# Immersion coolant pump for machine tool tanks

**Who and why**
- Builders of small lathes, mills and grinders need an electric pump that hangs from the coolant tank's lid, with its pumping end in the liquid.
- Nobody watches the level. The pump must start without priming and survive running dry.

**Performance**
- At least 55 L/min with the outlet open, and 30 L/min against 2 m of head, on 50 Hz as well as 60 Hz.
- Nozzles may be shut while it runs.
- Water-mix coolant at 0 to 60 °C, carrying chips up to 3 mm.

**Fits**
- Tank lid: round opening of 109 mm, four M6 threads on a 132 mm circle.
- Tank: 180 mm deep under the lid. Liquid stands 40 to 85 mm below the lid. Leave at least 25 mm under the pump for sludge.
- Outlet: 3/8 NPT female, sideways, above the lid.
- Height above the lid: 150 mm at most.
- Mass: 10 kg at most, as one fitter lowers it in by hand.

**Electrical**
- 200 to 220 V three-phase, at most 1 A. Contactor and overload relay are in the machine.
- The installer connects a four-core cable, 1 mm² and about 7 mm across, with hand tools. Protective earth is required.
- IP44 above the lid.

**Service**
- No greasing.
- Chips are cleared with hand tools, without opening the motor.

**Business**
- 12,000 a year.
- Middle of the market: price counts, but a stopped machine costs the customer more.
- We build pumps and small motors, with our own machining, presswork, winding and assembly. Foundries, die casters, forges, fabricators, plastics and rubber moulders and the usual component stockists are within reach.

# The design

## What the tank dictates

With the liquid at its lowest, 85 mm down, the inlets must still be covered. With 25 mm kept free below, the pump may reach 155 mm under the lid. I take 146 mm. The chamber's roof is then 116 mm down, 31 mm under the lowest level. I estimate that 20 mm is enough to keep air out, still to be tested.

Everything below the flange must pass a 109 mm hole, so the chamber and its cover are 105 mm across and a 108 mm pilot centres the flange.

Dry running and chips rule out anything that rubs on the shaft. Shut nozzles call for a centrifugal pump, which can run against a closed outlet.

## Keeping the motor dry without a seal

| Choice | Taken | Alternative | Why it loses |
|---|---|---|---|
| Motor | Above the lid | Submerged | A 106 mm stator in its 116 mm housing does not pass the opening; a smaller one still needs a shaft seal, which dry running burns |
| Shaft support | Two ball bearings above the liquid | Extra plain bush at the chamber | It would run in chips, and sometimes dry |
| Impeller | Vanes on both sides | Vanes below only | Delivery pressure would spill through the roof opening unless a close ring shut it, and chips wedge in close rings |
| Delivery | Hollow cast leg | Separate pipe | Two more joints to seal |

The price is a long overhang: 152 mm from the lower bearing's middle to the impeller's. I allow 20 N of radial force. Taken as clamped in that bearing, the 13 mm shaft then bends by FL³/3EI = 20 × 152³/(3 × 200,000 × 1,402) = 0.08 mm. The nearest wall beside the impeller is 3.5 mm away. The neck under the bearing has 1 mm all round.

Liquid that climbs the shaft meets a rubber slinger below that neck and falls between the legs. A 4 mm hole drains condensate from under the winding into the tank.

## Head from a 64 mm impeller

At 2,840 rpm on 50 Hz the tip runs at π × 0.064 × 2,840/60 = 9.5 m/s, and u²/2g is 4.6 m. A 45 mm impeller would have only 2.3 m by the same measure, too little for 2 m with flow.

The disc is 2.5 mm thick in a 16.5 mm chamber, with six 6.2 mm vanes on each face and 0.8 mm to the machined cover and ceiling. Liquid enters through a 28 mm hole below and a 25 mm one round the shaft above. Like vanes balance most of the thrust; I still allow 100 N.

The volute opens from 35.5 to 44.5 mm radius and turns up a 19 mm passage. The smallest section on the way out is the 14.5 mm drilling behind the outlet thread. At 65 L/min the liquid there runs at 6.6 m/s, a velocity head of 2.2 m. My estimate for 50 Hz is 65 L/min at 2.2 m total head, so the open outlet gives less, after lift and friction. At the 55 L/min asked, velocity takes 1.6 m and lift 0.1 m, which leaves at least 0.5 m for friction in the bends, as the pump's head is higher at less flow; that loss has yet to be worked out. The thread size sets it.

With the outlet shut I estimate 0.5 bar on 60 Hz and rate the waterway at 0.6 bar. On the cover that is 0.06 × π × 44.5² = 373 N, or 124 N for each of three M5 screws.

## A 100 W motor on a 0.3 mm gap

At 100 W and 2,840 rpm the torque is 0.34 N·m; I allow 1.7 N·m at starting. The two-pole stator is 106 mm across, 35 mm long and has 24 slots. The rotor is 53.4 mm in a 54 mm bore.

That gap depends on alignment. The body's motor register and lower bearing seat are turned in one chucking, and so are the housing's register, stator seat and upper bearing pocket. The register has 0.04 mm of play.

The stator is shrunk in, 0.1 mm tight. Aluminium outgrows steel by about 0.001 mm per kelvin on this diameter, so a very hot motor could let go. A 4 mm spring pin locks the core.

The 6202 below is the smallest of the 62 series that slides over the 13 mm shaft; it takes weight and downward thrust. The 6200 above is pressed by a wave washer in a 1 mm space. The 0.35 mm washer is flat after 0.65 mm of lift, before the vanes use up their 0.8 mm if they are centred. Shims in 0.25 mm steps can leave them 0.125 mm off, and then only 0.025 mm remains. The length tolerances must be added up before release, and thinner shims or a smaller washer space chosen if they take more.

## Wiring by the installer

The terminal box is cast on the housing. Its mouth leans back 17.5°, which opens the terminals to the installer from above. Three copper links join supply screws to motor screws. Earth has its own screw. The leads pass a rubber bush that grips them, and the gland enters from below.

The body's seat lifts the motor so far that the gland's mouth is 30 mm above the lid. Less the cable's own 7 mm, that leaves 23 mm inside the bend as the cable turns level; such flex needs three times its width, 21 mm. A seat 14 mm lower would leave only 9 mm.

## Materials and processes at 12,000 a year

| Piece | Material | Process | What it asks of the shape |
|---|---|---|---|
| Pump body | Cast iron | Sand cast with cores, turned, drilled | 1.2° draft, 2 mm stock |
| Volute cover | Cast iron | Sand cast, faced | Draft, flat joint |
| Motor housing | Aluminium A380 | Die cast with a slide for the box, bored | Draft, ribs along the pull |
| Stator and rotor cores | Electrical steel | Stamped, stacked, ground | 0.15 mm stock |
| Rotor cage | Aluminium A380 | Die cast into the core | Closed slots, drafted rings |
| Winding | Enamelled copper | Machine wound, varnished | Room in the slots |
| Slot liners; wedges | Polyester film; aramid paper | Die cut | Flat blanks |
| Shaft | Stainless 420 | Turned, milled, ground | Steps falling away from one collar |
| Impeller; hub | Acetal; brass | Moulded over a turned hub | Even walls |
| Terminal board | Bakelite | Compression moulded | Threads in brass inserts |
| Top cap, lead bush | NBR | Compression moulded | Beads that strip off the core |
| Slinger; lid gasket | NBR; foam | Die cut | Even thickness |
| Lid; links | Steel DC01; copper | Pressed; stamped | Open corners; flat |

The body is iron because sand cores can form its hollow leg, which the chamber's ceiling partly closes at the foot, so that a die's core could not be drawn, and because alkaline coolant attacks aluminium. The housing meets only splashes, so it can be die cast. Bearings, screws, washers, pin, lugs, gland and inserts are bought.

## Order of assembly

1. Line, wind and varnish the stator with its leads tied on. Shrink it into the housing, feeding the leads out through the window as it goes in, then drive the pin and fit the bush.
2. Cast the cage into the rotor core, press it on the shaft, grind, balance and add the bearings.
3. Lower the rotor into the body. Grease the wave washer into the housing, lower the housing and fit two M5 screws.
4. From below, fit slinger, shim, impeller, washer and screw. A bar through the shaft's 3 mm cross hole holds it.
5. Fit the cover, gland, board, links and leads, then the lid and cap.

## Check against the brief

- **Flow and head:** not met on 60 Hz, as the open outlet asks more than the motor's 100 W. The flows themselves are to be tested; the estimate is under 65 L/min with the outlet open on 50 Hz, and whether 55 is reached hangs on the friction.
- **Shut nozzles:** to be tested at 0.6 bar.
- **Coolant at 0 to 60 °C:** to be tested.
- **Chips of 3 mm:** to be tested. They pass the 3.5 mm tongue gap, but slivers can wedge in the 0.8 mm vane clearance; if they stall the impeller, its vanes must be made lower.
- **No priming, dry running:** met; the chamber floods and nothing in the liquid rubs on the shaft.
- **Tank lid:** met; 108 mm pilot, holes on 132 mm.
- **Sludge room:** met, 34 mm.
- **Liquid level:** highest met, 31 mm under the slinger; lowest to be tested.
- **Outlet:** met by design, with 14 mm of thread; gauge the taper on the first casting.
- **Height above the lid:** met, 147 mm.
- **Mass:** met at 7.8 kg, though heavy for 100 W. The iron body is the reason.
- **Supply, 1 A at most:** to be tested; 0.7 A expected at 100 W, and more with the outlet open on 60 Hz.
- **Cable and earth by hand tools:** to be tested, and awkward. The box has no room for loops in the phase cores, so they are lugged outside and drawn back. Under the gland the cable has its room to turn: 30 − 7 = 23 mm inside the bend, against 3 × 7 = 21 mm needed. That room is used up at a width of 30/4 = 7.5 mm, so a thicker cable needs a higher seat.
- **IP44:** to be tested.
- **No greasing:** met; sealed bearings.
- **Clearing chips:** met; three screws free the cover, and one more the impeller.
- **Price:** not costed.

Two more trade-offs: on 60 Hz I estimate 105 W at 65 L/min, slightly over the rating, and an open outlet passes more. That cannot stay, as the brief wants the outlet open on 60 Hz too: before release the motor must be rated for the power drawn there, which has to be measured. A longer core may be needed, at a cost in mass. With 3 mm of height left it would have to grow downward, where 17 mm is free between the core and the body's register. The model doesn't have this change yet: it still shows the 100 W motor. The two mounting screws beside the terminal box stand so close to the motor's pads that they need the short arm of a hexagon key.

design.py (build123d, millimetres) builds the pieces and their assembly, and ends with product, the parts list, where each made piece names the folder of its shop programs. Its other words: bodies: what moves as one, the first standing still; joins: how the copies of a body hold; joints: a tree, each at 0 in the pose drawn; flexible: thin and springy; order: each copy with the way it comes from, and how far; show: about six seconds of the product at work; stands: false if it is held, hung or bolted down; mounted: what a wall, door or bench holds; in_place: wound, tied or threaded where it sits; yearly: how many are made in a year; spec: the ratings, loads, sizes and flows of such a product; harnesses: wires and cables with their ends, holds and runs, cut to length; tolerances: datums, sizes and fits that matter, by piece. Part 1 of 2:

FILE: design.py
"""Immersion coolant pump: 0.1 kW, 200 V three-phase, 3/8 NPT outlet."""
from functools import cache
from math import acos, cos, degrees, radians, sin, tan

from build123d import *


# Pump body: z = 0 is the mounting face; the sand mould parts at x = 0
SAND_DRAFT, STOCK, CAST_R = 1.2, 2, 3
FLANGE_W, FLANGE_D, FLANGE_T = 127, 150, 8.5
MOUNT_PCD, MOUNT_D, SPOT_D, SPOT_Z = 132, 8, 13, 6  # for ISO 4762 M6 cap screws on ISO 7089 washers
PILOT_D = 108  # centres the pump in the tank lid
SEAT_D, SEAT_H, SEAT_WALL = 118, 52.5, 6  # high enough for the supply cable to turn level under its gland
SPIGOT_D, SPIGOT_H, SPIGOT_WALL = 108, 4, 4  # motor register
HUB_D, HUB_H, RELIEF_D, RELIEF_Z, NECK_D = 45, 32, 29, 6.5, 15  # bearing hub
DRAIN_X, DRAIN_D = -38, 4  # lets condensate out of the room under the winding
LUG_R, LUG_ANGLES, LUG_W, LUG_T = 64.5, (-68, 112), 16, 12
OUTLET_Y, OUTLET_Z, OUTLET_W, OUTLET_H = -69, 15, 30, 28
NPT_D, NPT_PITCH, NPT_TAPER, NPT_DRILL = 17.05, 1.411, 1 / 16, 14.5  # 3/8-18 NPT to ASME B1.20.1; the diameter is that at the mouth
NPT_L1, NPT_DEPTH = 6.1, (14, 30)  # hand-tight length; depths tapped and drilled
LEG_Y, LEG_D, BACK_LEG_Y, BACK_LEG_D, WING_Y, WING_L, WING_T = 37, 27, 38, 23, 34, 46, 12
RISER_D = 19  # delivery passage in the outlet leg
FOOT_Z, FOOT_D, FOOT_T = -137.5, 105, 6
CHAMBER_H, CHAMBER_WALL, EYE_D = 16.5, 5, 25  # the eye in the roof is the upper inlet
CEILING_D, THROAT_R, THROAT_H = 68, 32.5, 2.5  # the ceiling is faced over the vanes, and the riser opens outside them
VOLUTE_R, TONGUE_ANGLE = (35.5, 44.5), -100  # the spiral grows clockwise
RAMP_FROM, RAMP_TO, RAMP_T, RAMP_H = (-18, 34), (-34, 17), 8, (23, 8)
COVER_PCD, COVER_ANGLE, COVER_BOSS_D, COVER_TAP = 94, 12, 10, (11.3, 12.6)
CEILING_Z = FOOT_Z + CHAMBER_H
ROOF_Z = CEILING_Z + CHAMBER_WALL

# Volute cover and impeller
COVER_T = 6
INLET_D, INLET_BELL = 28, 2.5
IMPELLER_D, DISC_T, VANES, VANE_T, VANE_GAP = 64, 2.5, 6, 2.2, 0.8  # the gap is the same at cover and ceiling
VANE_LINE = ((14, 8), (22, 32), (31, 52))  # radius and angle, curved backward
BOSS_D, BOSS_H = 19, 8.5  # acetal round the knurl of the brass hub
SLEEVE_D, FLAT_X = 14, 4  # the brass hub, and the flat in its bore that drives it
SHIM_D, SHIM_T = 16, 0.25  # none to three shims centre the vanes
HUB_PROUD = 0.5  # the hub ends below the shaft, so that the washer clamps it
VANE_H = (CHAMBER_H - DISC_T) / 2 - VANE_GAP
DISC_Z = CHAMBER_H / 2 - VANE_GAP - HUB_PROUD  # the disc's middle, above the shaft's end

# Motor housing: z = 0 is the joint with the body; the die parts at PART_Z
DIE_DRAFT, SLIDE_DRAFT, DIE_STOCK, DIE_R, PART_Z = 1, 1.6, 0.5, 0.7, 5.5
SHELL_D, SHELL_H, SHELL_R, TOP_T = 116, 87, 5, 3.5
CROWN_D, CROWN_H, PLUG_D = 58, 90, 20
BAND_D, BAND_Z, BAND_ENDS = 128, 14, (-105, 118)
RIB_PITCH, RIB_T, RIB_Z = 11.25, 3.6, 66.5
RIB_PLACES, PAD_PLACES = (-9, -8, -7, -3, 3, 5, 6, 7, 8, 9), (-4, 4)  # in pitches from the terminal box
PAD_W, PAD_H, PAD_IN, PAD_STEP = 9, 88, 50, 0.6
GROOVE_R, GROOVE_W, GROOVE_Z = 55.5, 8, 18  # thin the band behind pads and ears, and end under the stator's seat
EAR_W, EAR_OUT, GUSSET_T, GUSSET_Z = 16, 72, 2, 27
BOX_W, BOX_X, BOX_Z, BOX_SLOPE, BOX_WALL, BOX_ARCH = 55, 96, 82, 17.5, 3.4, 16
TAB_DROP, TAB_R, TAB_T, STOP_DRAFT = 4.5, 5, 5, 25
NIB_X, NIB_L, NIB_W, NIB_H, NIB_DRAFT = 66, 2.5, 7, 3.5, 4  # the lid hooks on it
GLAND_X, GLAND_HOLE, NUT_SEAT_D, NUT_SEAT_Z = 76.5, 20.5, 30, 8.5
WINDOW_W, WINDOW_H, WINDOW_R, WINDOW_Z = 16, 8, 3, 61  # for the leads: above the board's upper edge, as low as the stator allows
POST_X, POST_D, POST_TAP, EARTH_YZ = 64, 9, (8.3, 9.4), (15, 18.5)
POCKET_Z, POCKET_H, POCKET_WALL = 85, 11, 4  # upper bearing pocket
BEAD_ROOM_D, BEAD_ROOM_Z = 23, 86.5  # keeps the cap's bead clear of the bearing

# Motor: two poles
STATOR_D, STATOR_BORE, STACK_H, STACK_Z, AIR_GAP = 106, 54, 35, 21, 0.3
CORE_STOCK = 0.15  # ground off both stacks, inside and out
SLOTS, SLOT_X, SLOT_R, SLOT_IN, SLOT_MOUTH = 24, 38.5, 3.3, 28.6, 2.2
PIN_D, PIN_L, PIN_Z, PIN_DEPTH = 4, 10, 45, 6.5  # a spring pin behind the terminal board locks the stator at any heat
LINER_T, LINER_CUFF, LINER_LEG = 0.25, 2, 9
WEDGE_W, WEDGE_T = 4, 0.5  # shuts each slot behind the tooth tips
COIL_R, COIL_GAP, COIL_H = (29.2, 45), 3, 16
BARS, BAR_R, BAR_W, SKEW, RING_R, RING_H = 18, (15.5, 23.5), (1.8, 4.6), 15, (11, 26), 8  # deep bars between parallel teeth
LOWER_BEARING = (15, 35, 11)  # 6202: bore, outside, width; the smallest that slides over the shaft
UPPER_BEARING = (10, 30, 9)  # 6200
BEARING_Z, WAVE_GAP, WAVE_T = 17, 1, 0.35  # the wave washer is flat before the vanes reach the ceiling
SHAFT_D, TOMMY_D, TOMMY_Z = 13, 3, 70  # a bar through the cross hole holds the shaft while the impeller screw is turned
COLLAR_D, SHOULDER_D = 20, 14.5  # abutments of the 6202 and the 6200
ROTOR_SEAT_D, IMPELLER_SEAT_D, IMPELLER_SEAT_L, END_TAP = 16, 10, 16, (7.9, 9.2)
SLINGER_BORE, SLINGER_D, SLINGER_T, SLINGER_Z = 12.4, 24, 3, -9
STATOR_FIT, ROTOR_FIT, BEARING_FIT, SLIP_FIT = 0.1, 0.025, 0.004, 0.04  # on the diameter; the bearing seats are the middle of k5

# Terminals and lid
POLE_PITCH, TERMINAL_PITCH, BOARD_Z = 14, 12.5, 41
BOARD_W, BOARD_L, BOARD_T, BARRIER_T, BARRIER_H = 44, 27, 10, 2.5, 5
FIXING_Y, FIXING_UP, FIXING_W, FIXING_T = 15, 18, 11, 3  # the board's two ears; the leads come out between them
BUSH_X, BUSH_L, BUSH_FLANGE, BUSH_RIM, BUSH_FIT = 57.1, 6.2, 2, 1.5, 0.4
BUSH_WEB, BUSH_WALL, BUSH_BEAD, BUSH_NOSE = 4, 1.3, 0.6, 1.4  # the web grips the leads; a skirt lines the window, and its bead snaps behind the wall
LINK_L, LINK_W, LINK_T, INSERT_L = 21.5, 9, 1.2, 8
LID_T = 0.8
GASKET_T, GASKET_SET, GASKET_W = 3, 2, 3.5  # free and squeezed; a pad on the tab stops the lid
PAN_W, PAN_FROM, PAN_TO, PAN_DEPTH, PAN_SLOPE, PAN_DRAFT = 44, 5, 75, 3.6, 6.5, 8
LIP_GAP, LIP_H = 0.5, 2.5  # the lid's sides turn down over the gasket
HOOK_W, HOOK_LIP, HOOK_GAP, HOOK_SLOT = 24, 3, 0.7, (8, 3.2)  # the lid's tongue lies over the box
CAP_D, CAP_T, DOME_D, DOME_H, CAP_WALL = 31, 2, 21, 2.5, 2

# Wiring: z = 0 as for the motor housing
AMPS, LEAD_D, LEAD_PITCH, LEAD_GRIP = 0.7, 2.2, 4, 0.1
JOINT_ANGLE, TIE_ANGLES, TIE_RUNS = -105, (-67.5, -37.5), (24, 19)  # the leads leave the upper coil head and are tied to it twice, over teeth
LEADS = (  # net, colour, length from the last tie to the bush, length in the box, and the loop that it is laid in there
    ("U", "red", 42, 45, ((64, -7, 66), (68, -13, 73), (75, -15, 71))),
    ("V", "white", 45, 48, ((64, -3, 66), (69, -5, 75), (77, -1, 71))),
    ("W", "black", 50, 46, ((64, 3, 67), (68, 5, 75), (75, 11, 70))))
CORES = (  # net, colour, length beyond the supply cable's jacket, and its loop: the earth core is the last to come taut
    ("L1", "brown", 22, ()), ("L2", "black", 18.5, ()), ("L3", "grey", 22, ()), ("PE", "green-yellow", 55, ((76, -9, 19), (71, -15, 21), (65, -8, 23))))
CABLE_D, SEAL_L = 7, 8  # the supply cable, and the gland's seal as it is squeezed onto it
GLAND_BORE, GLAND_IN, GLAND_OUT = 12, 10, 28
RING_D, RING_L, BARREL_D, BARREL_L, BARREL_Z = 8, 11, 3.6, 5, 1.7  # M4 crimp ring terminal; its length counts from the screw
RING_TURNS, EARTH_TURN = (0, 0, 0, 205, 180, 155), 75  # from upright; the supply's lugs lean toward the gland

# Fasteners: ISO 7045 head diameter and height, ISO 273 clearance holes
HEAD, CLEAR = {4: (8, 3.1), 5: (9.5, 3.7)}, {4: 4.5, 5: 5.5}
BUTTON_H, BIG_WASHER_T, SPRING_T, LUG_TONGUE = 2.75, 1.2, 0.5, 0.8

# Heights in the product: z = 0 is under the heads of the cover screws
BODY_Z = BUTTON_H + COVER_T - FOOT_Z
MOTOR_Z = BODY_Z + SEAT_H
SHAFT_Z = BODY_Z + FOOT_Z + VANE_GAP + HUB_PROUD
LOWER_Z = BODY_Z + BEARING_Z
UPPER_Z = MOTOR_Z + POCKET_Z - WAVE_GAP - UPPER_BEARING[2]
SHAFT_STEPS = (  # diameter, and how far it reaches from the impeller end
    (IMPELLER_SEAT_D - SLIP_FIT, IMPELLER_SEAT_L),
    (SHAFT_D, LOWER_Z - 2 - SHAFT_Z),
    (LOWER_BEARING[0] + BEARING_FIT, LOWER_Z + LOWER_BEARING[2] - SHAFT_Z),
    (COLLAR_D, MOTOR_Z + STACK_Z - SHAFT_Z),
    (ROTOR_SEAT_D + ROTOR_FIT, MOTOR_Z + STACK_Z + STACK_H - SHAFT_Z),
    (SHOULDER_D, UPPER_Z - SHAFT_Z),
    (UPPER_BEARING[0] + BEARING_FIT, UPPER_Z + UPPER_BEARING[2] - SHAFT_Z))

UP = (Align.CENTER, Align.CENTER, Align.MIN)
DOWN = (Align.CENTER, Align.CENTER, Align.MAX)
RIM = Plane((BOX_X, 0, PART_Z), (0, 1, 0), (cos(radians(BOX_SLOPE)), 0, sin(radians(BOX_SLOPE))))  # the box's mouth
RIM_L = (BOX_Z - PART_Z) / cos(radians(BOX_SLOPE))
LID = RIM.offset(GASKET_SET)
BOARD = Plane((POST_X, 0, BOARD_Z), (0, 1, 0), (1, 0, 0))


def polar(r, angle):
    return r * cos(radians(angle)), r * sin(radians(angle))


def lean(length, angle):
    return length * tan(radians(angle))


MOUNT_HOLES = [polar(MOUNT_PCD / 2, 45 + 90 * k) for k in range(4)]
COVER_HOLES = [polar(COVER_PCD / 2, COVER_ANGLE + 120 * k) for k in range(3)]
LUG_HOLES = [polar(LUG_R, a) for a in LUG_ANGLES]
POLES, LEAD_HOLES = (-POLE_PITCH, 0, POLE_PITCH), (-LEAD_PITCH, 0, LEAD_PITCH)
TERMINALS = [(x, s * TERMINAL_PITCH / 2) for s in (1, -1) for x in POLES]
FIXINGS = [(s * FIXING_Y, FIXING_UP) for s in (-1, 1)]
POSTS = [*((y, BOARD_Z + up) for y, up in FIXINGS), EARTH_YZ]
EARTH = Pos(0, 0, MOTOR_Z) * Plane.YZ.offset(POST_X).location * Pos(*EARTH_YZ)
RING_LUGS = [*(Pos(0, 0, MOTOR_Z) * BOARD.location * Pos(x, y, BOARD_T + LINK_T) * Rot(Z=turn) for (x, y), turn in zip(TERMINALS, RING_TURNS)),
             EARTH * Pos(0, 0, SPRING_T) * Rot(Z=EARTH_TURN)]


def turned(points, round_at=(), radius=1):
    """A solid of revolution about z from (r, z) corners; those numbered in round_at are rounded."""
    with BuildPart() as part:
        with BuildSketch(Plane.XZ) as section:
            Polygon(*points, align=None)
            if round_at:
                fillet([section.vertices().sort_by_distance(points[k])[0] for k in round_at], radius)
        revolve()
    return part.part


def lozenge(length, low, high, radius=0):
    """An outline from low to high at x = 0, whose long sides fall away from the parting by the sand's draft."""
    x, drop = length / 2, lean(length / 2, SAND_DRAFT)
    with BuildSketch() as outline:
        Polygon((0, low), (x, low + drop), (x, high - drop), (0, high), (-x, high - drop), (-x, low + drop), align=None)
        if radius:
            fillet(outline.vertices().filter_by(lambda v: abs(v.X) > 1), radius)
    return outline.sketch


def tier(plan, low, high):
    """A plan raised from low to high, with the sand's draft above and below."""
    with BuildPart() as part:
        with BuildSketch(Plane.XY.offset(low - 1)):
            add(plan)
        extrude(amount=high - low + 2)
        with BuildSketch(Plane.XZ):
            add(lozenge(FLANGE_D + 10, low, high))
        extrude(amount=FLANGE_D, both=True, mode=Mode.INTERSECT)
    return part.part


def volute(wall=0):
    with BuildSketch() as plan:
        with BuildLine():
            spiral = Spline(*(polar(VOLUTE_R[0] + wall + (VOLUTE_R[1] - VOLUTE_R[0]) * k / 14, TONGUE_ANGLE - 25 * k) for k in range(15)))
            Line(spiral @ 1, spiral @ 0)
        make_face()
    return plan.sketch


def tapped(d, core, depth, drilled, taper=0):
    """A threaded hole down from z = 0, whose tap drill goes on and ends in its point."""
    return turned([(0, 0), (0, -drilled - 0.3 * core), (core / 2, -drilled), (core / 2, -depth), ((d - taper * depth) / 2, -depth), (d / 2, 0)])


def leg(y, d):
    """A solid round leg with two wings, flared into flange and chamber."""
    top, foot = -STOCK - 0.8, ROOF_Z - 0.7
    with BuildPart() as part:
        with BuildSketch(Plane.XY.offset(foot)) as plan:
            add(lozenge(WING_L, WING_Y - WING_T / 2, WING_Y + WING_T / 2, WING_T / 2 - 1))
            with Locations((0, y)):
                Circle(d / 2)
            fillet(plan.vertices().filter_by(lambda v: 1 < abs(v.X) < d / 2), 6)
        extrude(amount=top - foot)
        with BuildSketch(Plane.XY.offset(top)):
            Circle(PILOT_D / 2 + 3)
        extrude(amount=1)
        with BuildSketch(Plane.XY.offset(foot)):
            Circle(PILOT_D / 2 + 3)
        extrude(amount=FOOT_Z - foot)
        fillet([e for f in part.faces().filter_by(Plane.XY) for w in f.inner_wires() for e in w.edges()], CAST_R + 0.5)
        with BuildSketch(Plane.XY.offset(FOOT_Z)):
            add(offset(plan.sketch_local, CAST_R, mode=Mode.PRIVATE))
        extrude(amount=-FOOT_Z, mode=Mode.INTERSECT)
        add(turned([(0, 0), (0, FOOT_Z), (FOOT_D / 2 - 0.8, FOOT_Z), (FOOT_D / 2 - 0.8, ROOF_Z + 9), (FLANGE_W / 2, 0)]), mode=Mode.INTERSECT)
    return part.part


@cache
def body_casting():
    """The outside of the pump body as cast, with its machining stock."""
    under, top, bottom = -STOCK - 1.5, SEAT_H + SPIGOT_H + STOCK + 1, FOOT_Z - STOCK - 1
    with BuildSketch() as flange:
        add(lozenge(FLANGE_W, -FLANGE_W / 2, FLANGE_W / 2))
        Circle(FLANGE_D / 2, mode=Mode.INTERSECT)
        fillet(flange.vertices().filter_by(lambda v: abs(v.X) > 1), 10)
    with BuildSketch() as seat:
        Circle(SEAT_D / 2)
    with BuildSketch() as lugs:
        for angle in LUG_ANGLES:
            with Locations(polar(LUG_R - LUG_W / 2, angle)):
                SlotCenterToCenter(LUG_W, LUG_W, rotation=angle)
    with BuildSketch() as foot:
        Circle(FOOT_D / 2)
    with BuildSketch() as bosses:
        for x, y in COVER_HOLES:
            with Locations((x / 2, y)):
                SlotCenterToCenter(abs(x), COVER_BOSS_D)
    with BuildPart() as chamber:
        with BuildSketch(Plane.XY.offset(FOOT_Z)):
            add(volute(CHAMBER_WALL))
        extrude(amount=ROOF_Z - FOOT_Z)
        fillet(chamber.edges().group_by(Axis.Z)[-1].sort_by(SortBy.LENGTH)[-1], CAST_R + 1)
        add(tier(foot.sketch, FOOT_Z - 2, ROOF_Z - 0.01), mode=Mode.INTERSECT)
    with BuildPart() as ramps:
        run = Vector(RAMP_TO) - Vector(RAMP_FROM)
        with BuildSketch(Plane((*RAMP_FROM, ROOF_Z), run, run.cross(Vector(0, 0, 1)))):
            Polygon((0, FOOT_Z - ROOF_Z), (run.length, FOOT_Z - ROOF_Z), (run.length, RAMP_H[1]), (0, RAMP_H[0]), align=None)
        extrude(amount=RAMP_T / 2, both=True)
        fillet(ramps.edges().filter_by(lambda e: e.center().Z > FOOT_Z + 1), CAST_R)
        mirror(about=Plane.XZ)
        add([Rot(Z=180) * leg(LEG_Y, LEG_D), leg(BACK_LEG_Y, BACK_LEG_D)])
    with BuildPart() as part:
        add(tier(flange.sketch, under, FLANGE_T))
        add(tier(seat.sketch, 2, top))
        add(turned([(0, 2), (SEAT_D / 2 + CAST_R, 2), (SEAT_D / 2 + CAST_R, FLANGE_T - 1.5), (SEAT_D / 2 - 0.5, FLANGE_T + CAST_R), (0, FLANGE_T + CAST_R)]))
        add(tier(lugs.sketch, SEAT_H - LUG_T, top))
        with BuildSketch(Plane.XZ.offset(LEG_Y)):
            add(lozenge(OUTLET_W, OUTLET_Z - OUTLET_H / 2, OUTLET_Z + OUTLET_H / 2, 7))
        extrude(amount=-OUTLET_Y - LEG_Y + STOCK)
        add([ramps.part, chamber.part, tier(foot.sketch, bottom, FOOT_Z + FOOT_T), tier(bosses.sketch, FOOT_Z, CEILING_Z + 1)])
    return part.part


@cache
def body_rooms():
    """What the cores form: the room under the motor, and the waterway from the volute to the outlet."""
    top, inner, lip = SEAT_H + SPIGOT_H + 2 * STOCK, SEAT_D / 2 - SEAT_WALL, SPIGOT_D / 2 - SPIGOT_WALL
    with BuildPart() as dry:
        add(turned([(0, top), (0, RELIEF_Z), (RELIEF_D / 2, RELIEF_Z), (RELIEF_D / 2 + 0.7, HUB_H), (HUB_D / 2 - 0.5, HUB_H),
                    (HUB_D / 2, FLANGE_T - 2), (inner, FLANGE_T - 2), (inner, SEAT_H - 8), (lip, SEAT_H - 3), (lip, top)], (2, 5, 6), CAST_R))
        with BuildSketch(Plane.XZ.offset(RELIEF_D / 2 + 1.5)):
            SlotCenterToCenter(2 * OUTLET_Z, RISER_D + 2 * CHAMBER_WALL, rotation=90)
        extrude(amount=SEAT_D / 2, mode=Mode.SUBTRACT)
    with BuildPart() as wet:
        with BuildSketch(Plane.XY.offset(FOOT_Z - 2 * STOCK)):
            add(volute())
        extrude(amount=CHAMBER_H + 2 * STOCK)
        with Locations((0, -LEG_Y, FOOT_Z - 2 * STOCK)):
            add(turned([(0, 0), (RISER_D / 2, 0), (RISER_D / 2, OUTLET_Z + RISER_D / 2 - FOOT_Z + 2 * STOCK),
                        (0, OUTLET_Z + RISER_D / 2 - FOOT_Z + 2 * STOCK)], (2,), RISER_D / 2 - 2))
        add(turned([(0, CEILING_Z - STOCK), (THROAT_R, CEILING_Z - STOCK), (THROAT_R, CEILING_Z + THROAT_H), (0, CEILING_Z + THROAT_H + THROAT_R)]), mode=Mode.SUBTRACT)
    return dry.part, wet.part


def make_pump_body():
    out = FLANGE_D / 2 + 5
    with BuildPart() as part:
        add(body_casting())
        add(list(body_rooms()), mode=Mode.SUBTRACT)
        # turned: motor register, bearing seat, mounting face, cover face, ceiling, eye
        spigot, top, seat = (SPIGOT_D - SLIP_FIT) / 2, SEAT_H + SPIGOT_H, LOWER_BEARING[1] / 2
        add(turned([(0, top + 9), (0, -9), (NECK_D / 2, -9), (NECK_D / 2, BEARING_Z), (seat, BEARING_Z), (seat, HUB_H - 0.5),
                    (seat + 2, HUB_H + 1.5), (seat + 2, top), (spigot - 0.5, top), (spigot, top - 0.5),
                    (spigot, SEAT_H), (out, SEAT_H), (out, top + 9)]), mode=Mode.SUBTRACT)
        add(turned([(PILOT_D / 2, 0), (PILOT_D / 2, -9), (out, -9), (out, 0)]), mode=Mode.SUBTRACT)
        add(turned([(0, ROOF_Z + 1), (0, FOOT_Z - 9), (out, FOOT_Z - 9), (out, FOOT_Z), (CEILING_D / 2, FOOT_Z), (CEILING_D / 2, CEILING_Z),
                    (EYE_D / 2, CEILING_Z), (EYE_D / 2, ROOF_Z + 1)]), mode=Mode.SUBTRACT)
        with Locations((DRAIN_X, 0, FLANGE_T)):
            Cylinder(DRAIN_D / 2, 2 * FLANGE_T, align=DOWN, mode=Mode.SUBTRACT)
        with Locations(*((x, y, SPOT_Z) for x, y in MOUNT_HOLES)):
            Cylinder(SPOT_D / 2, 8, align=UP, mode=Mode.SUBTRACT)
            Cylinder(MOUNT_D / 2, SPOT_Z + 1, align=DOWN, mode=Mode.SUBTRACT)
        with Locations(*((x, y, SEAT_H) for x, y in LUG_HOLES)):
            Cylinder(2.5, LUG_T + 1, align=DOWN, mode=Mode.SUBTRACT)
        with Locations(*(Location((x, y, FOOT_Z), (180, 0, 0)) for x, y in COVER_HOLES)):
            add(tapped(5, 4.2, *COVER_TAP), mode=Mode.SUBTRACT)
        with Locations(Location((0, OUTLET_Y, OUTLET_Z), (90, 0, 0))):
            Box(OUTLET_W + 2, OUTLET_H + 2, STOCK, align=UP, mode=Mode.SUBTRACT)
            add(tapped(NPT_D, NPT_DRILL, *NPT_DEPTH, NPT_TAPER), mode=Mode.SUBTRACT)
    return part.part


def make_volute_cover():
    with BuildPart() as part:
        add(turned([(INLET_D / 2 + INLET_BELL, 0), (FOOT_D / 2 - lean(COVER_T, 2), 0), (FOOT_D / 2, COVER_T),
                    (INLET_D / 2, COVER_T), (INLET_D / 2, INLET_BELL)]))
        with Locations(*COVER_HOLES):
            Hole(CLEAR[5] / 2)
    return part.part


def drawn(plan, low, high):
    """A plan at the die's parting, drafted up to high and down to low."""
    with BuildPart() as part:
        face = Pos(0, 0, PART_Z) * plan
        extrude(face, high - PART_Z, dir=(0, 0, 1), taper=DIE_DRAFT)
        if low < PART_Z:
            extrude(face, PART_Z - low, dir=(0, 0, -1), taper=3 * DIE_DRAFT)
    return part.part


def shell_r(z):
    return SHELL_D / 2 - lean(z - PART_Z, DIE_DRAFT)


def spoke(inner, outer, width, radius, side=0):
    with BuildSketch() as plan:
        with Locations(((inner + outer) / 2, side)):
            RectangleRounded(outer - inner, width, radius)
    return plan.sketch


@cache
def housing_shell():
    low = -DIE_STOCK
    return turned([(0, low), (SHELL_D / 2 - 0.3, low), (SHELL_D / 2, PART_Z), (shell_r(SHELL_H), SHELL_H), (CROWN_D / 2 + 1, SHELL_H),
                   (CROWN_D / 2, CROWN_H), (0, CROWN_H)], (3,), SHELL_R)


@cache
def housing_outside():
    """The motor housing as a solid, before its rooms are cored."""
    inner, band = STATOR_D / 2 - 2, BAND_D / 2
    blend = degrees(acos((SHELL_D / 2 - 1) / band))
    with BuildSketch() as band_plan:
        with BuildLine():
            arc = CenterArc((0, 0), band, BAND_ENDS[0], BAND_ENDS[1] - BAND_ENDS[0])
            Polyline(arc @ 1, polar(SHELL_D / 2 - 1, BAND_ENDS[1] + blend), polar(SHELL_D / 2 - 1, BAND_ENDS[0] - blend), arc @ 0)
        make_face()
    with BuildPart() as rib:
        add(drawn(spoke(inner, band - 0.1, RIB_T + 0.4, 1.6), PART_Z, RIB_Z + 10))
        split(bisect_by=Plane((band - 1, 0, RIB_Z), z_dir=(1, 0, 1.2)), keep=Keep.BOTTOM)
    with BuildPart() as pad:
        add(drawn(spoke(PAD_IN - 1.5, band + 0.3, PAD_W + 1, 2), PART_Z, PAD_H))
        with BuildSketch(Plane.XZ):
            with Locations(Location((band + 0.3 - lean(RIB_Z - PART_Z, DIE_DRAFT) - PAD_STEP, RIB_Z), DIE_DRAFT)):
                Rectangle(5, PAD_H, align=Align.MIN)
        extrude(amount=PAD_W, both=True, mode=Mode.SUBTRACT)
        add(drawn(spoke(inner, band - 0.5, PAD_W / 2, 1.5), 0.5, PART_Z + 1))
    with BuildPart() as ear:
        add(drawn(spoke(inner, EAR_OUT, EAR_W, 1.5), -DIE_STOCK, BAND_Z))
        gusset = drawn(spoke(inner, EAR_OUT - 0.5, GUSSET_T + 0.5, 1, (EAR_W - GUSSET_T) / 2 - 0.6), PART_Z, GUSSET_Z + 5)
        add(split(gusset, Plane((EAR_OUT - 1, 0, BAND_Z), z_dir=(1, 0, 1)), Keep.BOTTOM, mode=Mode.PRIVATE))
    with BuildPart() as box:
        with BuildSketch(Plane.YZ.offset(inner - 8)) as section:
            with Locations((0, PART_Z)):
                Trapezoid(BOX_W, BOX_Z - PART_Z, 90 - DIE_DRAFT, align=(Align.CENTER, Align.MIN))
            fillet(section.vertices().group_by(Axis.Y)[-1], 6)
        extrude(amount=BOX_X)
        with BuildSketch(RIM.offset(-TAB_T)) as tab:
            Polygon((-TAB_R + 0.6, -TAB_DROP - TAB_R), (TAB_R - 0.6, -TAB_DROP - TAB_R), (TAB_R + 1.5, 3), (-TAB_R - 1.5, 3), align=None)
            fillet(tab.vertices().group_by(Axis.Y)[0], TAB_R)
        extrude(amount=TAB_T + 1)
        split(bisect_by=RIM, keep=Keep.BOTTOM)
        with BuildSketch(RIM):
            with Locations((0, -TAB_DROP)):
                Circle(TAB_R - 0.2)
        extrude(amount=GASKET_SET, taper=STOP_DRAFT)
        with BuildSketch(Plane.XY.offset(BOX_Z)):
            with Locations((NIB_X + NIB_L / 2, 0)):
                Rectangle(NIB_L, NIB_W)
        extrude(amount=NIB_H, taper=NIB_DRAFT)
    with BuildPart() as part:
        add([housing_shell(), drawn(band_plan.sketch, PART_Z, BAND_Z), box.part])
        add([Rot(Z=k * RIB_PITCH) * rib.part for k in RIB_PLACES])
        add([Rot(Z=k * RIB_PITCH) * pad.part for k in PAD_PLACES])
        add([Rot(Z=a) * ear.part for a in LUG_ANGLES])
        skin = part.faces().filter_by(GeomType.CONE).sort_by(SortBy.AREA)[-2:]
        fillet([e for e in skin.edges() if e.center().Z > BAND_Z - 0.5 and not (e.geom_type == GeomType.CIRCLE and e.center().Z > BOX_Z - 2)], DIE_R)
    return part.part


@cache
def housing_rooms():
    """What the die's core forms, with stock in the three bores, and what its slide forms."""
    seat, pocket, mouth = STATOR_D / 2 - DIE_STOCK, UPPER_BEARING[1] / 2 - DIE_STOCK, POCKET_Z - POCKET_H
    hub, ceiling, floor = UPPER_BEARING[1] / 2 + POCKET_WALL, SHELL_H - TOP_T, POCKET_Z - DIE_STOCK
    with BuildPart() as motor:
        add(turned([(0, -1), (seat + 1.1, -1), (seat + 0.9, SPIGOT_H), (seat, SPIGOT_H), (seat - lean(ceiling - SPIGOT_H, 1.1), ceiling),
                    (hub + 0.5, ceiling), (hub, mouth), (pocket, mouth), (pocket - 0.6, floor), (0, floor)], (4, 5), 2.5))
        with BuildSketch(Plane.XY.offset(-1)):
            add([Rot(Z=a) * spoke(seat - 8, GROOVE_R, GROOVE_W, 2.5) for a in (*LUG_ANGLES, *(k * RIB_PITCH for k in PAD_PLACES))])
        extrude(amount=GROOVE_Z + 1, taper=DIE_DRAFT)
    with BuildPart() as box:
        with BuildSketch(Plane.YZ.offset(BOX_X)) as mouth_plan:
            with Locations((0, (PART_Z + BOX_Z) / 2)):
                Rectangle(BOX_W - 2 * BOX_WALL, BOX_Z - PART_Z - 2 * BOX_WALL)
            fillet(mouth_plan.vertices().group_by(Axis.Y)[-1], BOX_ARCH)
            fillet(mouth_plan.vertices().group_by(Axis.Y)[0], 4)
        extrude(amount=BOX_X - STATOR_D / 2 + 8, dir=(-1, 0, 0), taper=SLIDE_DRAFT)
        add(housing_shell(), mode=Mode.SUBTRACT)
        with BuildSketch(Plane.YZ.offset(POST_X)):
            with Locations(*POSTS):
                Circle(POST_D / 2)
            with Locations((0, BOARD_Z - TERMINAL_PITCH / 2)):  # the board rests on this rib
                SlotCenterToCenter(2 * POLE_PITCH, 2.5)
        extrude(amount=12, dir=(-1, 0, 0), taper=-3, mode=Mode.SUBTRACT)
        with BuildSketch(Plane.YZ.offset(SHELL_D / 2 + 1)):
            with Locations((0, WINDOW_Z)):
                RectangleRounded(WINDOW_W, WINDOW_H, WINDOW_R)
        extrude(amount=11, dir=(-1, 0, 0), taper=3)
    return motor.part, box.part


def make_motor_housing():
    register, seat, pocket, mouth = SPIGOT_D / 2, STATOR_D / 2, UPPER_BEARING[1] / 2, POCKET_Z - POCKET_H
    with BuildPart() as part:
        add(housing_outside())
        add(list(housing_rooms()), mode=Mode.SUBTRACT)
        # bored in one chucking: joint face, register, stator seat, bearing pocket
        add(turned([(0, -2), (EAR_OUT + 3, -2), (EAR_OUT + 3, 0), (register + 0.5, 0), (register, 0.5), (register, SPIGOT_H + 0.5),
                    (seat + 0.3, SPIGOT_H + 0.5), (seat, SPIGOT_H + 1.5), (seat, STACK_Z + STACK_H), (pocket + 0.5, STACK_Z + STACK_H),
                    (pocket + 0.5, mouth), (pocket, mouth + 0.5), (pocket, POCKET_Z), (BEAD_ROOM_D / 2, POCKET_Z),
                    (BEAD_ROOM_D / 2, BEAD_ROOM_Z), (0, BEAD_ROOM_Z)]), mode=Mode.SUBTRACT)
        Cylinder(PLUG_D / 2, CROWN_H, align=UP, mode=Mode.SUBTRACT)
        with Locations(*LUG_HOLES):
            Cylinder(CLEAR[5] / 2, BAND_Z, align=UP, mode=Mode.SUBTRACT)
        with Locations((GLAND_X, 0, NUT_SEAT_Z)):
            Cylinder(NUT_SEAT_D / 2, 3, align=UP, mode=Mode.SUBTRACT)
            Cylinder(GLAND_HOLE / 2, NUT_SEAT_Z - PART_Z, align=DOWN, mode=Mode.SUBTRACT)
        with Locations(*(Plane.YZ.offset(POST_X) * Pos(y, z) for y, z in POSTS)):
            add(tapped(4, 3.3, *POST_TAP), mode=Mode.SUBTRACT)
        with Locations(Plane.YZ.offset(SHELL_D / 2) * Pos(0, PIN_Z)):
            Cylinder(PIN_D / 2, PIN_L, align=DOWN, mode=Mode.SUBTRACT)
        with Locations(LID * Pos(0, -TAB_DROP)):
            Cylinder(2, GASKET_SET + TAB_T, align=DOWN, mode=Mode.SUBTRACT)
    return part.part


def lid_form(t):
    """All that lies under the lid's skin at t from its inside; z = 0 is the inside of its flange."""
    grow = t * (1 / cos(radians(PAN_DRAFT)) - tan(radians(PAN_DRAFT)))
    hook = RIM_L + (HOOK_GAP + t) / cos(radians(BOX_SLOPE)) - lean(GASKET_SET + t, BOX_SLOPE)
    with BuildPart() as pan:
        with BuildSketch(Plane.XY.offset(t)):
            with Locations((0, (PAN_FROM + PAN_TO) / 2)):
                RectangleRounded(PAN_W + 2 * grow, PAN_TO - PAN_FROM + 2 * grow, 6 + grow)
        extrude(amount=20, taper=PAN_DRAFT)
        split(bisect_by=Plane(Location((0, 0, PAN_DEPTH), (PAN_SLOPE, 0, 0))).offset(t), keep=Keep.BOTTOM)
        fillet(pan.faces().sort_by(Axis.Z)[-1].edges(), 1.6 + t)
    with BuildPart() as part:
        with BuildSketch(Plane.YZ) as side:
            Polygon((-20, t), (-20, -14), (hook + lean(14 + t, BOX_SLOPE), -14), (hook, t), align=None)
            fillet(side.vertices().sort_by_distance((hook, t))[0], 0.8 + t)
        extrude(amount=BOX_W / 2 + 10, both=True)
        with BuildSketch(Plane.XZ) as across:
            with Locations((0, t)):
                Trapezoid(2 * (BOX_W / 2 + LIP_GAP + grow + lean(14 + t, PAN_DRAFT)), 14 + t, 90 - PAN_DRAFT, align=(Align.CENTER, Align.MAX))
            fillet(across.vertices().group_by(Axis.Y)[-1], 0.8 + t)
        extrude(amount=2 * RIM_L, both=True, mode=Mode.INTERSECT)
        add(pan.part)
        fillet(part.faces().filter_by(Plane.XY).sort_by(Axis.Z)[-1].inner_wires()[0].edges(), 2.4 - t)
    return part.part


def rounded(corners):
    """An outline from (x, y, radius) corners."""
    with BuildSketch() as plan:
        Polygon(*(c[:2] for c in corners), align=None)
        for x, y, r in corners:
            fillet(plan.vertices().sort_by_distance((x, y))[0], r)
    return plan.sketch


def both_sides(corners):
    return corners + [(-x, y, r) for x, y, r in reversed(corners)]


LID_OUTLINE = both_sides([(TAB_R + 0.5, -TAB_DROP - TAB_R - 1, TAB_R), (TAB_R + 0.5, -0.5, 2), (BOX_W / 2, -0.5, 5), (BOX_W / 2, RIM_L - 0.5, 5)])
GASKET_OUTLINE = both_sides([(BOX_W / 2, 0.5, 5), (BOX_W / 2, RIM_L - 0.5, 5)])
GASKET_WINDOW = both_sides([(BOX_W / 2 - GASKET_W, GASKET_W + 0.5, 4), (BOX_W / 2 - GASKET_W, RIM_L - 0.5 - GASKET_W, 4)])
HOOK_Z = LID.to_local_coords(Vector(NIB_X + lean(HOOK_GAP, NIB_DRAFT), 0, BOX_Z + HOOK_GAP)).Z  # where the lid's slot bears on the back of the nib


def make_lid():
    with BuildPart() as part:
        add(lid_form(LID_T))
        add(lid_form(0), mode=Mode.SUBTRACT)
        with BuildSketch():
            add(rounded(LID_OUTLINE))
            with Locations((0, RIM_L)):
                Rectangle(HOOK_W, 20)
            with Locations((0, RIM_L / 2)):
                Rectangle(BOX_W + 10, RIM_L - 11)
            with Locations((0, -TAB_DROP)):
                Circle(CLEAR[4] / 2, mode=Mode.SUBTRACT)
        extrude(amount=20, both=True, mode=Mode.INTERSECT)
        split(bisect_by=Plane.XY.offset(HOOK_Z - HOOK_LIP))
        with Locations((0, 0, -LIP_H)):
            Box(2 * BOX_W, 2 * (RIM_L - 4), 20, align=DOWN, mode=Mode.SUBTRACT)
        with Locations((0, RIM_L, HOOK_Z)):
            Box(HOOK_SLOT[0], 20, HOOK_SLOT[1], align=UP, mode=Mode.SUBTRACT)
    return part.part


def make_lid_gasket():
    with BuildPart() as part:
        with BuildSketch():
            add(rounded(GASKET_OUTLINE))
            add(rounded(GASKET_WINDOW), mode=Mode.SUBTRACT)
        extrude(amount=GASKET_T)
    return part.part


def make_lead_bush():
    """A grommet that grips the three leads; z = 0 bears on the motor's wall."""
    def window(grow):
        return WINDOW_W + 2 * grow, WINDOW_H + 2 * grow, WINDOW_R + grow
    neck = BUSH_FIT / 2 - lean(BUSH_L, 3)
    with BuildPart() as part:
        with BuildSketch():
            RectangleRounded(*window(BUSH_RIM))
        extrude(amount=BUSH_FLANGE, taper=3)
        with BuildSketch():
            RectangleRounded(*window(BUSH_FIT / 2))
        extrude(amount=BUSH_L, dir=(0, 0, -1), taper=3)
        with BuildSketch(Plane.XY.offset(-BUSH_L)):
            RectangleRounded(*window(neck + BUSH_BEAD))
        extrude(amount=BUSH_NOSE, dir=(0, 0, -1), taper=35)
        with BuildSketch(Plane.XY.offset(BUSH_FLANGE - BUSH_WEB)):
            RectangleRounded(*window(neck - BUSH_WALL))
        extrude(amount=BUSH_L, dir=(0, 0, -1), taper=-1, mode=Mode.SUBTRACT)
        with Locations(*((y, 0) for y in LEAD_HOLES)):
            Hole((LEAD_D - LEAD_GRIP) / 2)
    return part.part


def make_top_cap():
    """A rubber plug with a bead, over the shaft's end; z = 0 bears on the housing."""
    r, grip = PLUG_D / 2 + 0.2, BEAD_ROOM_Z - CROWN_H
    with BuildPart() as part:
        add(turned([(0, CAP_T + DOME_H), (0, CAP_T + DOME_H - CAP_T), (r - CAP_WALL - 0.2, CAP_T + DOME_H - CAP_T), (r - CAP_WALL, grip - 1.4),
                    (r - 0.6, grip - 1.4), (r + 0.5, grip - 0.5), (r, grip), (r, 0), (CAP_D / 2, 0), (CAP_D / 2 - 0.5, CAP_T),
                    (DOME_D / 2 + 0.5, CAP_T), (DOME_D / 2 - 0.5, CAP_T + DOME_H)], (9, 11), 1.5))
    return part.part


def slot(inset=0, start=SLOT_IN):
    """A stator slot between parallel teeth."""
    half, r = 180 / SLOTS, SLOT_R - inset
    x, y = SLOT_X - r * sin(radians(half)), r * cos(radians(half))
    with BuildSketch() as plan:
        with BuildLine():
            ThreePointArc((x, -y), (SLOT_X + r, 0), (x, y))
            Polyline((x, y), (start, y - lean(x - start, half)), (start, lean(x - start, half) - y), (x, -y))
        make_face()
    return plan.sketch


def stator_stack(stock=0):
    with BuildPart() as part:
        with BuildSketch():
            Circle((STATOR_D + STATOR_FIT) / 2 + stock)
            Circle(STATOR_BORE / 2 - stock, mode=Mode.SUBTRACT)
            with PolarLocations(0, SLOTS):
                add(slot(), mode=Mode.SUBTRACT)
            with PolarLocations(STATOR_BORE / 2, SLOTS):
                Rectangle(5, SLOT_MOUTH, mode=Mode.SUBTRACT)
        extrude(amount=STACK_H)
    return part.part


def make_stator_core():
    r = PIN_D / 2
    with BuildPart() as part:
        add(stator_stack())
        with Locations(Plane.YZ.offset(STATOR_D / 2) * Pos(0, PIN_Z - STACK_Z)):
            add(turned([(0, 1), (0, -PIN_DEPTH - 0.6 * r), (r, -PIN_DEPTH), (r, 1)]), mode=Mode.SUBTRACT)
    return part.part


def make_slot_wedge():
    with BuildPart() as part:
        Box(WEDGE_T, WEDGE_W, STACK_H + 2 * LINER_CUFF, align=(Align.MIN, Align.CENTER, Align.MIN))
    return part.part


def make_slot_liner():
    """Its origin is the middle of the slot's round end."""
    half, r = 180 / SLOTS, SLOT_R - LINER_T / 2
    with BuildPart() as part:
        with BuildSketch():
            with BuildLine():
                arc = CenterArc((0, 0), r, -90 - half, 180 + 2 * half)
                Line(arc @ 1, arc @ 1 + (arc % 1) * LINER_LEG)
                Line(arc @ 0, arc @ 0 - (arc % 0) * LINER_LEG)
            trace(line_width=LINER_T)
        extrude(amount=STACK_H + 2 * LINER_CUFF)
    return part.part


def make_winding():
    """Three phases in star; z = 0 is the core's lower face."""
    with BuildPart() as part:
        for z in (-COIL_GAP - COIL_H, STACK_H + COIL_GAP):
            add(turned([(COIL_R[0], z), (COIL_R[1], z), (COIL_R[1], z + COIL_H), (COIL_R[0], z + COIL_H)], range(4), 6))
        with BuildSketch(Plane.XY.offset(STACK_H / 2)):
            with PolarLocations(0, SLOTS):
                add(slot(LINER_T, COIL_R[0] + 0.1))
        extrude(amount=STACK_H / 2 + COIL_GAP + COIL_H / 2, both=True)
    return part.part


@cache
def rotor_bars():
    (foot, head), (narrow, wide) = BAR_R, (w / 2 for w in BAR_W)
    with BuildSketch() as section:
        with BuildLine():
            outer = ThreePointArc((head, -wide), (head + wide, 0), (head, wide))
            inner = ThreePointArc((foot, narrow), (foot - narrow, 0), (foot, -narrow))
            Line(outer @ 1, inner @ 0)
            Line(inner @ 1, outer @ 0)
        make_face()
    bar = Solid.extrude_linear_with_rotation(section.face(), (0, 0, 0), (0, 0, STACK_H), SKEW)
    return [Rot(Z=360 / BARS * k) * bar for k in range(BARS)]


def make_rotor_core(stock=0):
    with BuildPart() as part:
        Cylinder(STATOR_BORE / 2 - AIR_GAP + stock, STACK_H, align=UP)
        Hole(ROTOR_SEAT_D / 2 - stock)
        add(rotor_bars(), mode=Mode.SUBTRACT)
    return part.part


def cage_rings():
    draft = lean(RING_H, 4)
    return [turned([(RING_R[0], z), (RING_R[1], z), (RING_R[1] - draft, z + h), (RING_R[0] + draft, z + h)], (2, 3), 1)
            for z, h in ((0, -RING_H), (STACK_H, RING_H))]


def make_rotor_cage():
    with BuildPart() as part:
        add(cage_rings())
        add(rotor_bars())
    return part.part


def shaft_profile():
    """(r, z) from the impeller end; each step that a part is pushed on has a chamfer."""
    points, start, middle = [], 0, [d for d, _ in SHAFT_STEPS].index(COLLAR_D)
    for k, (d, end) in enumerate(SHAFT_STEPS):
        points += [(d / 2 - 0.4, start), (d / 2, start + 0.4)] if k <= middle else [(d / 2, start)]
        points += [(d / 2, end - 0.4), (d / 2 - 0.4, end)] if k >= middle else [(d / 2, end)]
        start = end
    return points


def make_shaft():
    with BuildPart() as part:
        add(turned([(0, 0), *shaft_profile(), (0, SHAFT_STEPS[-1][1])]))
        with Locations(Rot(X=180)):
            add(tapped(5, 4.2, *END_TAP), mode=Mode.SUBTRACT)
        with Locations((FLAT_X - SLIP_FIT, 0)):
            Box(SHAFT_D, SHAFT_D, IMPELLER_SEAT_L, align=(Align.MIN, Align.CENTER, Align.MIN), mode=Mode.SUBTRACT)
        with Locations((0, 0, TOMMY_Z)):
            Cylinder(TOMMY_D / 2, 2 * SHAFT_D, rotation=(0, 90, 0), mode=Mode.SUBTRACT)
    return part.part


def make_impeller():
    """Double entry: like vanes under and over the disc, fed by the cover's inlet and the roof's eye; z = 0 is the shaft's end."""
    with BuildSketch() as vanes:
        with BuildLine(mode=Mode.PRIVATE) as line:
            ThreePointArc(*(polar(r - VANE_T / 4, a) for r, a in VANE_LINE))
        with PolarLocations(0, VANES):
            SlotArc(line.wire(), VANE_T)
    face, end = DISC_Z + DISC_T / 2, DISC_Z + BOSS_H / 2
    with BuildPart() as part:
        add(turned([(SLEEVE_D / 2, DISC_Z), (IMPELLER_D / 2, DISC_Z), (IMPELLER_D / 2, face), (BOSS_D / 2, face),
                    (BOSS_D / 2 - 0.2, end), (SLEEVE_D / 2, end)], (3, 4), 1))
        extrude(Pos(0, 0, face) * vanes.sketch, VANE_H, dir=(0, 0, 1), taper=1)
        mirror(about=Plane.XY.offset(DISC_Z))
    return part.part


def hub_bore():
    with BuildSketch() as plan:
        Circle(IMPELLER_SEAT_D / 2)
        split(bisect_by=Plane.YZ.offset(FLAT_X), keep=Keep.BOTTOM)
    return plan.sketch


def make_impeller_hub():
    """A knurled brass insert that takes the screw's clamp and the torque; z = 0 is the shaft's end."""
    with BuildPart() as part:
        with BuildSketch(Plane.XY.offset(-HUB_PROUD)):
            Circle(SLEEVE_D / 2)
            add(hub_bore(), mode=Mode.SUBTRACT)
        extrude(amount=HUB_PROUD + IMPELLER_SEAT_L - SHIM_T)
        chamfer(part.faces().sort_by(SortBy.AREA)[-1].edges().filter_by(GeomType.CIRCLE), 0.3)
    return part.part


def ring(bore, outside, height):
    with BuildPart() as part:
        Cylinder(outside / 2, height, align=UP)
        Hole(bore / 2)
    return part.part


def make_slinger():
    return ring(SLINGER_BORE, SLINGER_D, SLINGER_T)


def make_terminal_board():
    with BuildPart() as part:
        with BuildSketch():
            RectangleRounded(BOARD_W, BOARD_L, 1.5)
        extrude(amount=BOARD_T, taper=1)
        with BuildSketch():
            with Locations(*((x, y - 3) for x, y in FIXINGS)):
                RectangleRounded(FIXING_W, 16, 5)
        extrude(amount=FIXING_T, taper=2)
        with BuildSketch(Plane.XY.offset(BOARD_T)):
            with GridLocations(POLE_PITCH, 0, 2, 1):
                RectangleRounded(BARRIER_T, BOARD_L - 1, 1)
            with GridLocations(BOARD_W - BARRIER_T - 1, 0, 2, 1):
                RectangleRounded(BARRIER_T, BOARD_L - 1, 1)
        extrude(amount=BARRIER_H, taper=2)
        with Locations(*((x, y, BOARD_T) for x, y in TERMINALS)):
            Hole(2.5, INSERT_L)
        with Locations(*FIXINGS):
            Hole(CLEAR[4] / 2)
    return part.part


def make_link():
    with BuildPart() as part:
        with BuildSketch():
            RectangleRounded(LINK_W, LINK_L, 1)
            with GridLocations(0, TERMINAL_PITCH, 1, 2):
                Circle(CLEAR[4] / 2, mode=Mode.SUBTRACT)
        extrude(amount=LINK_T)
    return part.part


def make_screw(d, length):
    across, high = HEAD[d]
    with BuildPart() as part:
        add(turned([(0, -length), (0.38 * d, -length), (d / 2, 0.12 * d - length), (d / 2, 0), (across / 2, 0), (across / 2, high), (0, high)], (5,), 0.55 * high))
        with BuildSketch(Plane.XY.offset(high)):
            Rectangle(d, d / 5)
            Rectangle(d / 5, d)
        extrude(amount=-0.6 * high, mode=Mode.SUBTRACT)
    return part.part


def make_button_screw(length):
    with BuildPart() as part:
        add(turned([(0, -length), (1.9, -length), (2.5, 0.6 - length), (2.5, 0), (4.75, 0), (4.75, 0.4), (3.6, 2), (1.9, BUTTON_H), (0, BUTTON_H)], (6,), 3))
        with BuildSketch(Plane.XY.offset(BUTTON_H)):
            RegularPolygon(1.5, 6, major_radius=False)
        extrude(amount=-2, mode=Mode.SUBTRACT)
    return part.part


def make_insert():
    with BuildPart() as part:
        Cylinder(2.5, INSERT_L, align=DOWN)
        Hole(2)
    return part.part


def make_spring_pin():
    """ISO 8752, as it sits in its hole."""
    with BuildPart() as part:
        Cylinder(PIN_D / 2, PIN_L, align=DOWN)
        chamfer(part.edges().filter_by(GeomType.CIRCLE), 0.4)
        Hole(0.3 * PIN_D)
        Box(PIN_D, 0.3, PIN_L, align=(Align.MIN, Align.CENTER, Align.MAX), mode=Mode.SUBTRACT)
    return part.part


def make_bearing(bore, outside, width):
    """Inner ring, and outer ring with the balls that run in the inner one's groove."""
    race, mid = (bore + 0.32 * (outside - bore)) / 2, width / 2
    def raceway(r):
        return [(r, width), (r, mid + 1.5), (r - 1, mid + 0.5), (r - 1, mid - 0.5), (r, mid - 1.5), (r, 0)]
    return (turned([(bore / 2, 0), (bore / 2, width), *raceway(race)], (0, 1), 0.4),
            turned([(outside / 2, 0), (outside / 2, width), *raceway(race + 0.1)], (0, 1), 0.4))


def make_wave_washer():
    """Three waves, drawn 0.1 into bearing and housing, on which it presses."""
    def wave(r):
        return Edge.make_spline([(*polar(r, 15 * k), (WAVE_GAP + 0.2 - WAVE_T) / 2 * (1 + cos(radians(45 * k))) - 0.1) for k in range(24)], periodic=True)
    return Solid.extrude(Face.make_surface_from_curves(wave(12), wave(UPPER_BEARING[1] / 2 - 0.3)), (0, 0, WAVE_T))

def make_gland():
    """M20 x 1.5, with its seal drawn down onto the cable; z = 0 bears on the box."""
    bore = GLAND_BORE / 2
    with BuildPart() as part:
        add(turned([(bore, GLAND_IN), (10, GLAND_IN), (10, -12), (12.2, -12), (12.2, -24), (9, -GLAND_OUT),
                    (CABLE_D / 2, -GLAND_OUT), (CABLE_D / 2, SEAL_L - GLAND_OUT), (bore, SEAL_L - GLAND_OUT)], (4,), 4))
        with BuildSketch(Plane.XY.offset(-15)):
            with PolarLocations(13.8, 24):  # the cap nut's grip
                Circle(1.9)
        extrude(amount=-13, mode=Mode.SUBTRACT)
        with BuildSketch():
            RegularPolygon(12, 6, major_radius=False, rotation=30)
            Circle(bore, mode=Mode.SUBTRACT)
        extrude(amount=-7)
    return part.part


def make_lock_nut():
    with BuildPart() as part:
        with BuildSketch():
            RegularPolygon(12, 6, major_radius=False, rotation=30)
            Circle(10, mode=Mode.SUBTRACT)
        extrude(amount=4)
    return part.part


def make_ring_lug():
    with BuildPart() as part:
        with BuildSketch():
            Circle(RING_D / 2)
            Rectangle(3, RING_L - 1, align=(Align.CENTER, Align.MIN))
            Circle(2.15, mode=Mode.SUBTRACT)
        extrude(amount=LUG_TONGUE)
        with Locations((0, RING_L - BARREL_L / 2, BARREL_Z)):
            Cylinder(BARREL_D / 2, BARREL_L, rotation=(90, 0, 0))
    return part.part


if __name__ == "__main__":
    body, motor, shaft = Pos(0, 0, BODY_Z), Pos(0, 0, MOTOR_Z), Pos(0, 0, SHAFT_Z)
    stack, board, flip = motor * Pos(0, 0, STACK_Z), motor * BOARD.location, Rot(X=180)
    lower_inner, lower_outer = make_bearing(*LOWER_BEARING)
    upper_inner, upper_outer = make_bearing(*UPPER_BEARING)
    liner, wedge = make_slot_liner(), make_slot_wedge()
    link, lug, insert = make_link(), make_ring_lug(), make_insert()
    spring, ear = ring(4.3, 9, SPRING_T), motor * LID.location * Pos(0, -TAB_DROP, LID_T)
    on_springs = [*(place * Pos(0, 0, LUG_TONGUE) for place in RING_LUGS), ear]
    m4x8, m4x10, m5x16, m5x25 = make_screw(4, 8), make_screw(4, 10), make_button_screw(16), make_screw(5, 25)
    assembly = Compound(children=[
        body * make_pump_body(),  # Pump body-1
        body * Pos(0, 0, FOOT_Z - COVER_T) * make_volute_cover(),  # Volute cover-1
        *[body * Pos(x, y, FOOT_Z - COVER_T) * flip * m5x16 for x, y in COVER_HOLES],  # Cover screw, thread lock
        motor * make_motor_housing(),  # Motor housing-1
        *[motor * Pos(x, y, BAND_Z) * m5x25 for x, y in LUG_HOLES],  # Motor screw, thread lock
        motor * Pos(0, 0, CROWN_H) * make_top_cap(),  # Top cap-1
        stack * make_stator_core(),  # Stator core-1
        *[stack * place * Pos(0, 0, -LINER_CUFF) * liner for place in PolarLocations(SLOT_X, SLOTS)],  # Slot liner
        *[stack * place * Pos(0, 0, -LINER_CUFF) * wedge for place in PolarLocations(SLOT_IN, SLOTS)],  # Slot wedge
        motor * Plane.YZ.offset(shell_r(PIN_Z)).location * Pos(0, PIN_Z) * make_spring_pin(),  # Stator pin-1
        stack * make_winding(),  # Winding-1
        stack * make_rotor_core(),  # Rotor core-1
        stack * make_rotor_cage(),  # Rotor cage-1
        shaft * make_shaft(),  # Shaft-1
        Pos(0, 0, LOWER_Z) * lower_inner,  # Lower bearing inner ring-1
        Pos(0, 0, LOWER_Z) * lower_outer,  # Lower bearing outer ring-1
        Pos(0, 0, UPPER_Z) * upper_inner,  # Upper bearing inner ring-1
        Pos(0, 0, UPPER_Z) * upper_outer,  # Upper bearing outer ring-1
        motor * Pos(0, 0, POCKET_Z - WAVE_GAP) * make_wave_washer(),  # Wave washer-1
        body * Pos(0, 0, SLINGER_Z) * make_slinger(),  # Slinger-1
        shaft * Pos(0, 0, IMPELLER_SEAT_L - SHIM_T) * ring(IMPELLER_SEAT_D, SHIM_D, SHIM_T),  # Shim-1
        shaft * make_impeller_hub(),  # Impeller hub-1
        shaft * make_impeller(),  # Impeller-1
        shaft * Pos(0, 0, -HUB_PROUD - BIG_WASHER_T) * ring(5.3, 15, BIG_WASHER_T),  # Impeller washer-1
        shaft * Pos(0, 0, -HUB_PROUD - BIG_WASHER_T) * flip * make_screw(5, 8),  # Impeller screw, thread lock-1
        motor * Plane.YZ.offset(BUSH_X).location * Pos(0, WINDOW_Z) * make_lead_bush(),  # Lead bush-1
        board * make_terminal_board(),  # Terminal board-1
        *[board * Pos(x, y, BOARD_T) * insert for x, y in TERMINALS],  # Insert
        *[board * Pos(x, y, FIXING_T) * m4x10 for x, y in FIXINGS],  # Board screw, thread lock
        *[board * Pos(x, 0, BOARD_T) * link for x in POLES],  # Link
        *[place * lug for place in RING_LUGS],  # Ring lug
        *[place * spring for place in on_springs],  # Spring washer
        *[place * Pos(0, 0, SPRING_T) * m4x8 for place in on_springs[:6]],  # Terminal screw
        EARTH * ring(4.3, 8, SPRING_T),  # Earth washer-1
        on_springs[6] * Pos(0, 0, SPRING_T) * m4x8,  # Earth screw-1
        motor * Pos(GLAND_X, 0, PART_Z) * make_gland(),  # Cable gland-1
        motor * Pos(GLAND_X, 0, NUT_SEAT_Z) * make_lock_nut(),  # Gland nut-1
        motor * LID.location * Pos(0, 0, -GASKET_T) * make_lid_gasket(),  # Lid gasket-1
        motor * LID.location * make_lid(),  # Lid-1
        ear * Pos(0, 0, SPRING_T) * m4x8,  # Lid screw-1
    ])


def made(folder, material, finish, **more):
    return {"folder": folder, "material": material, "finish": finish, **more}
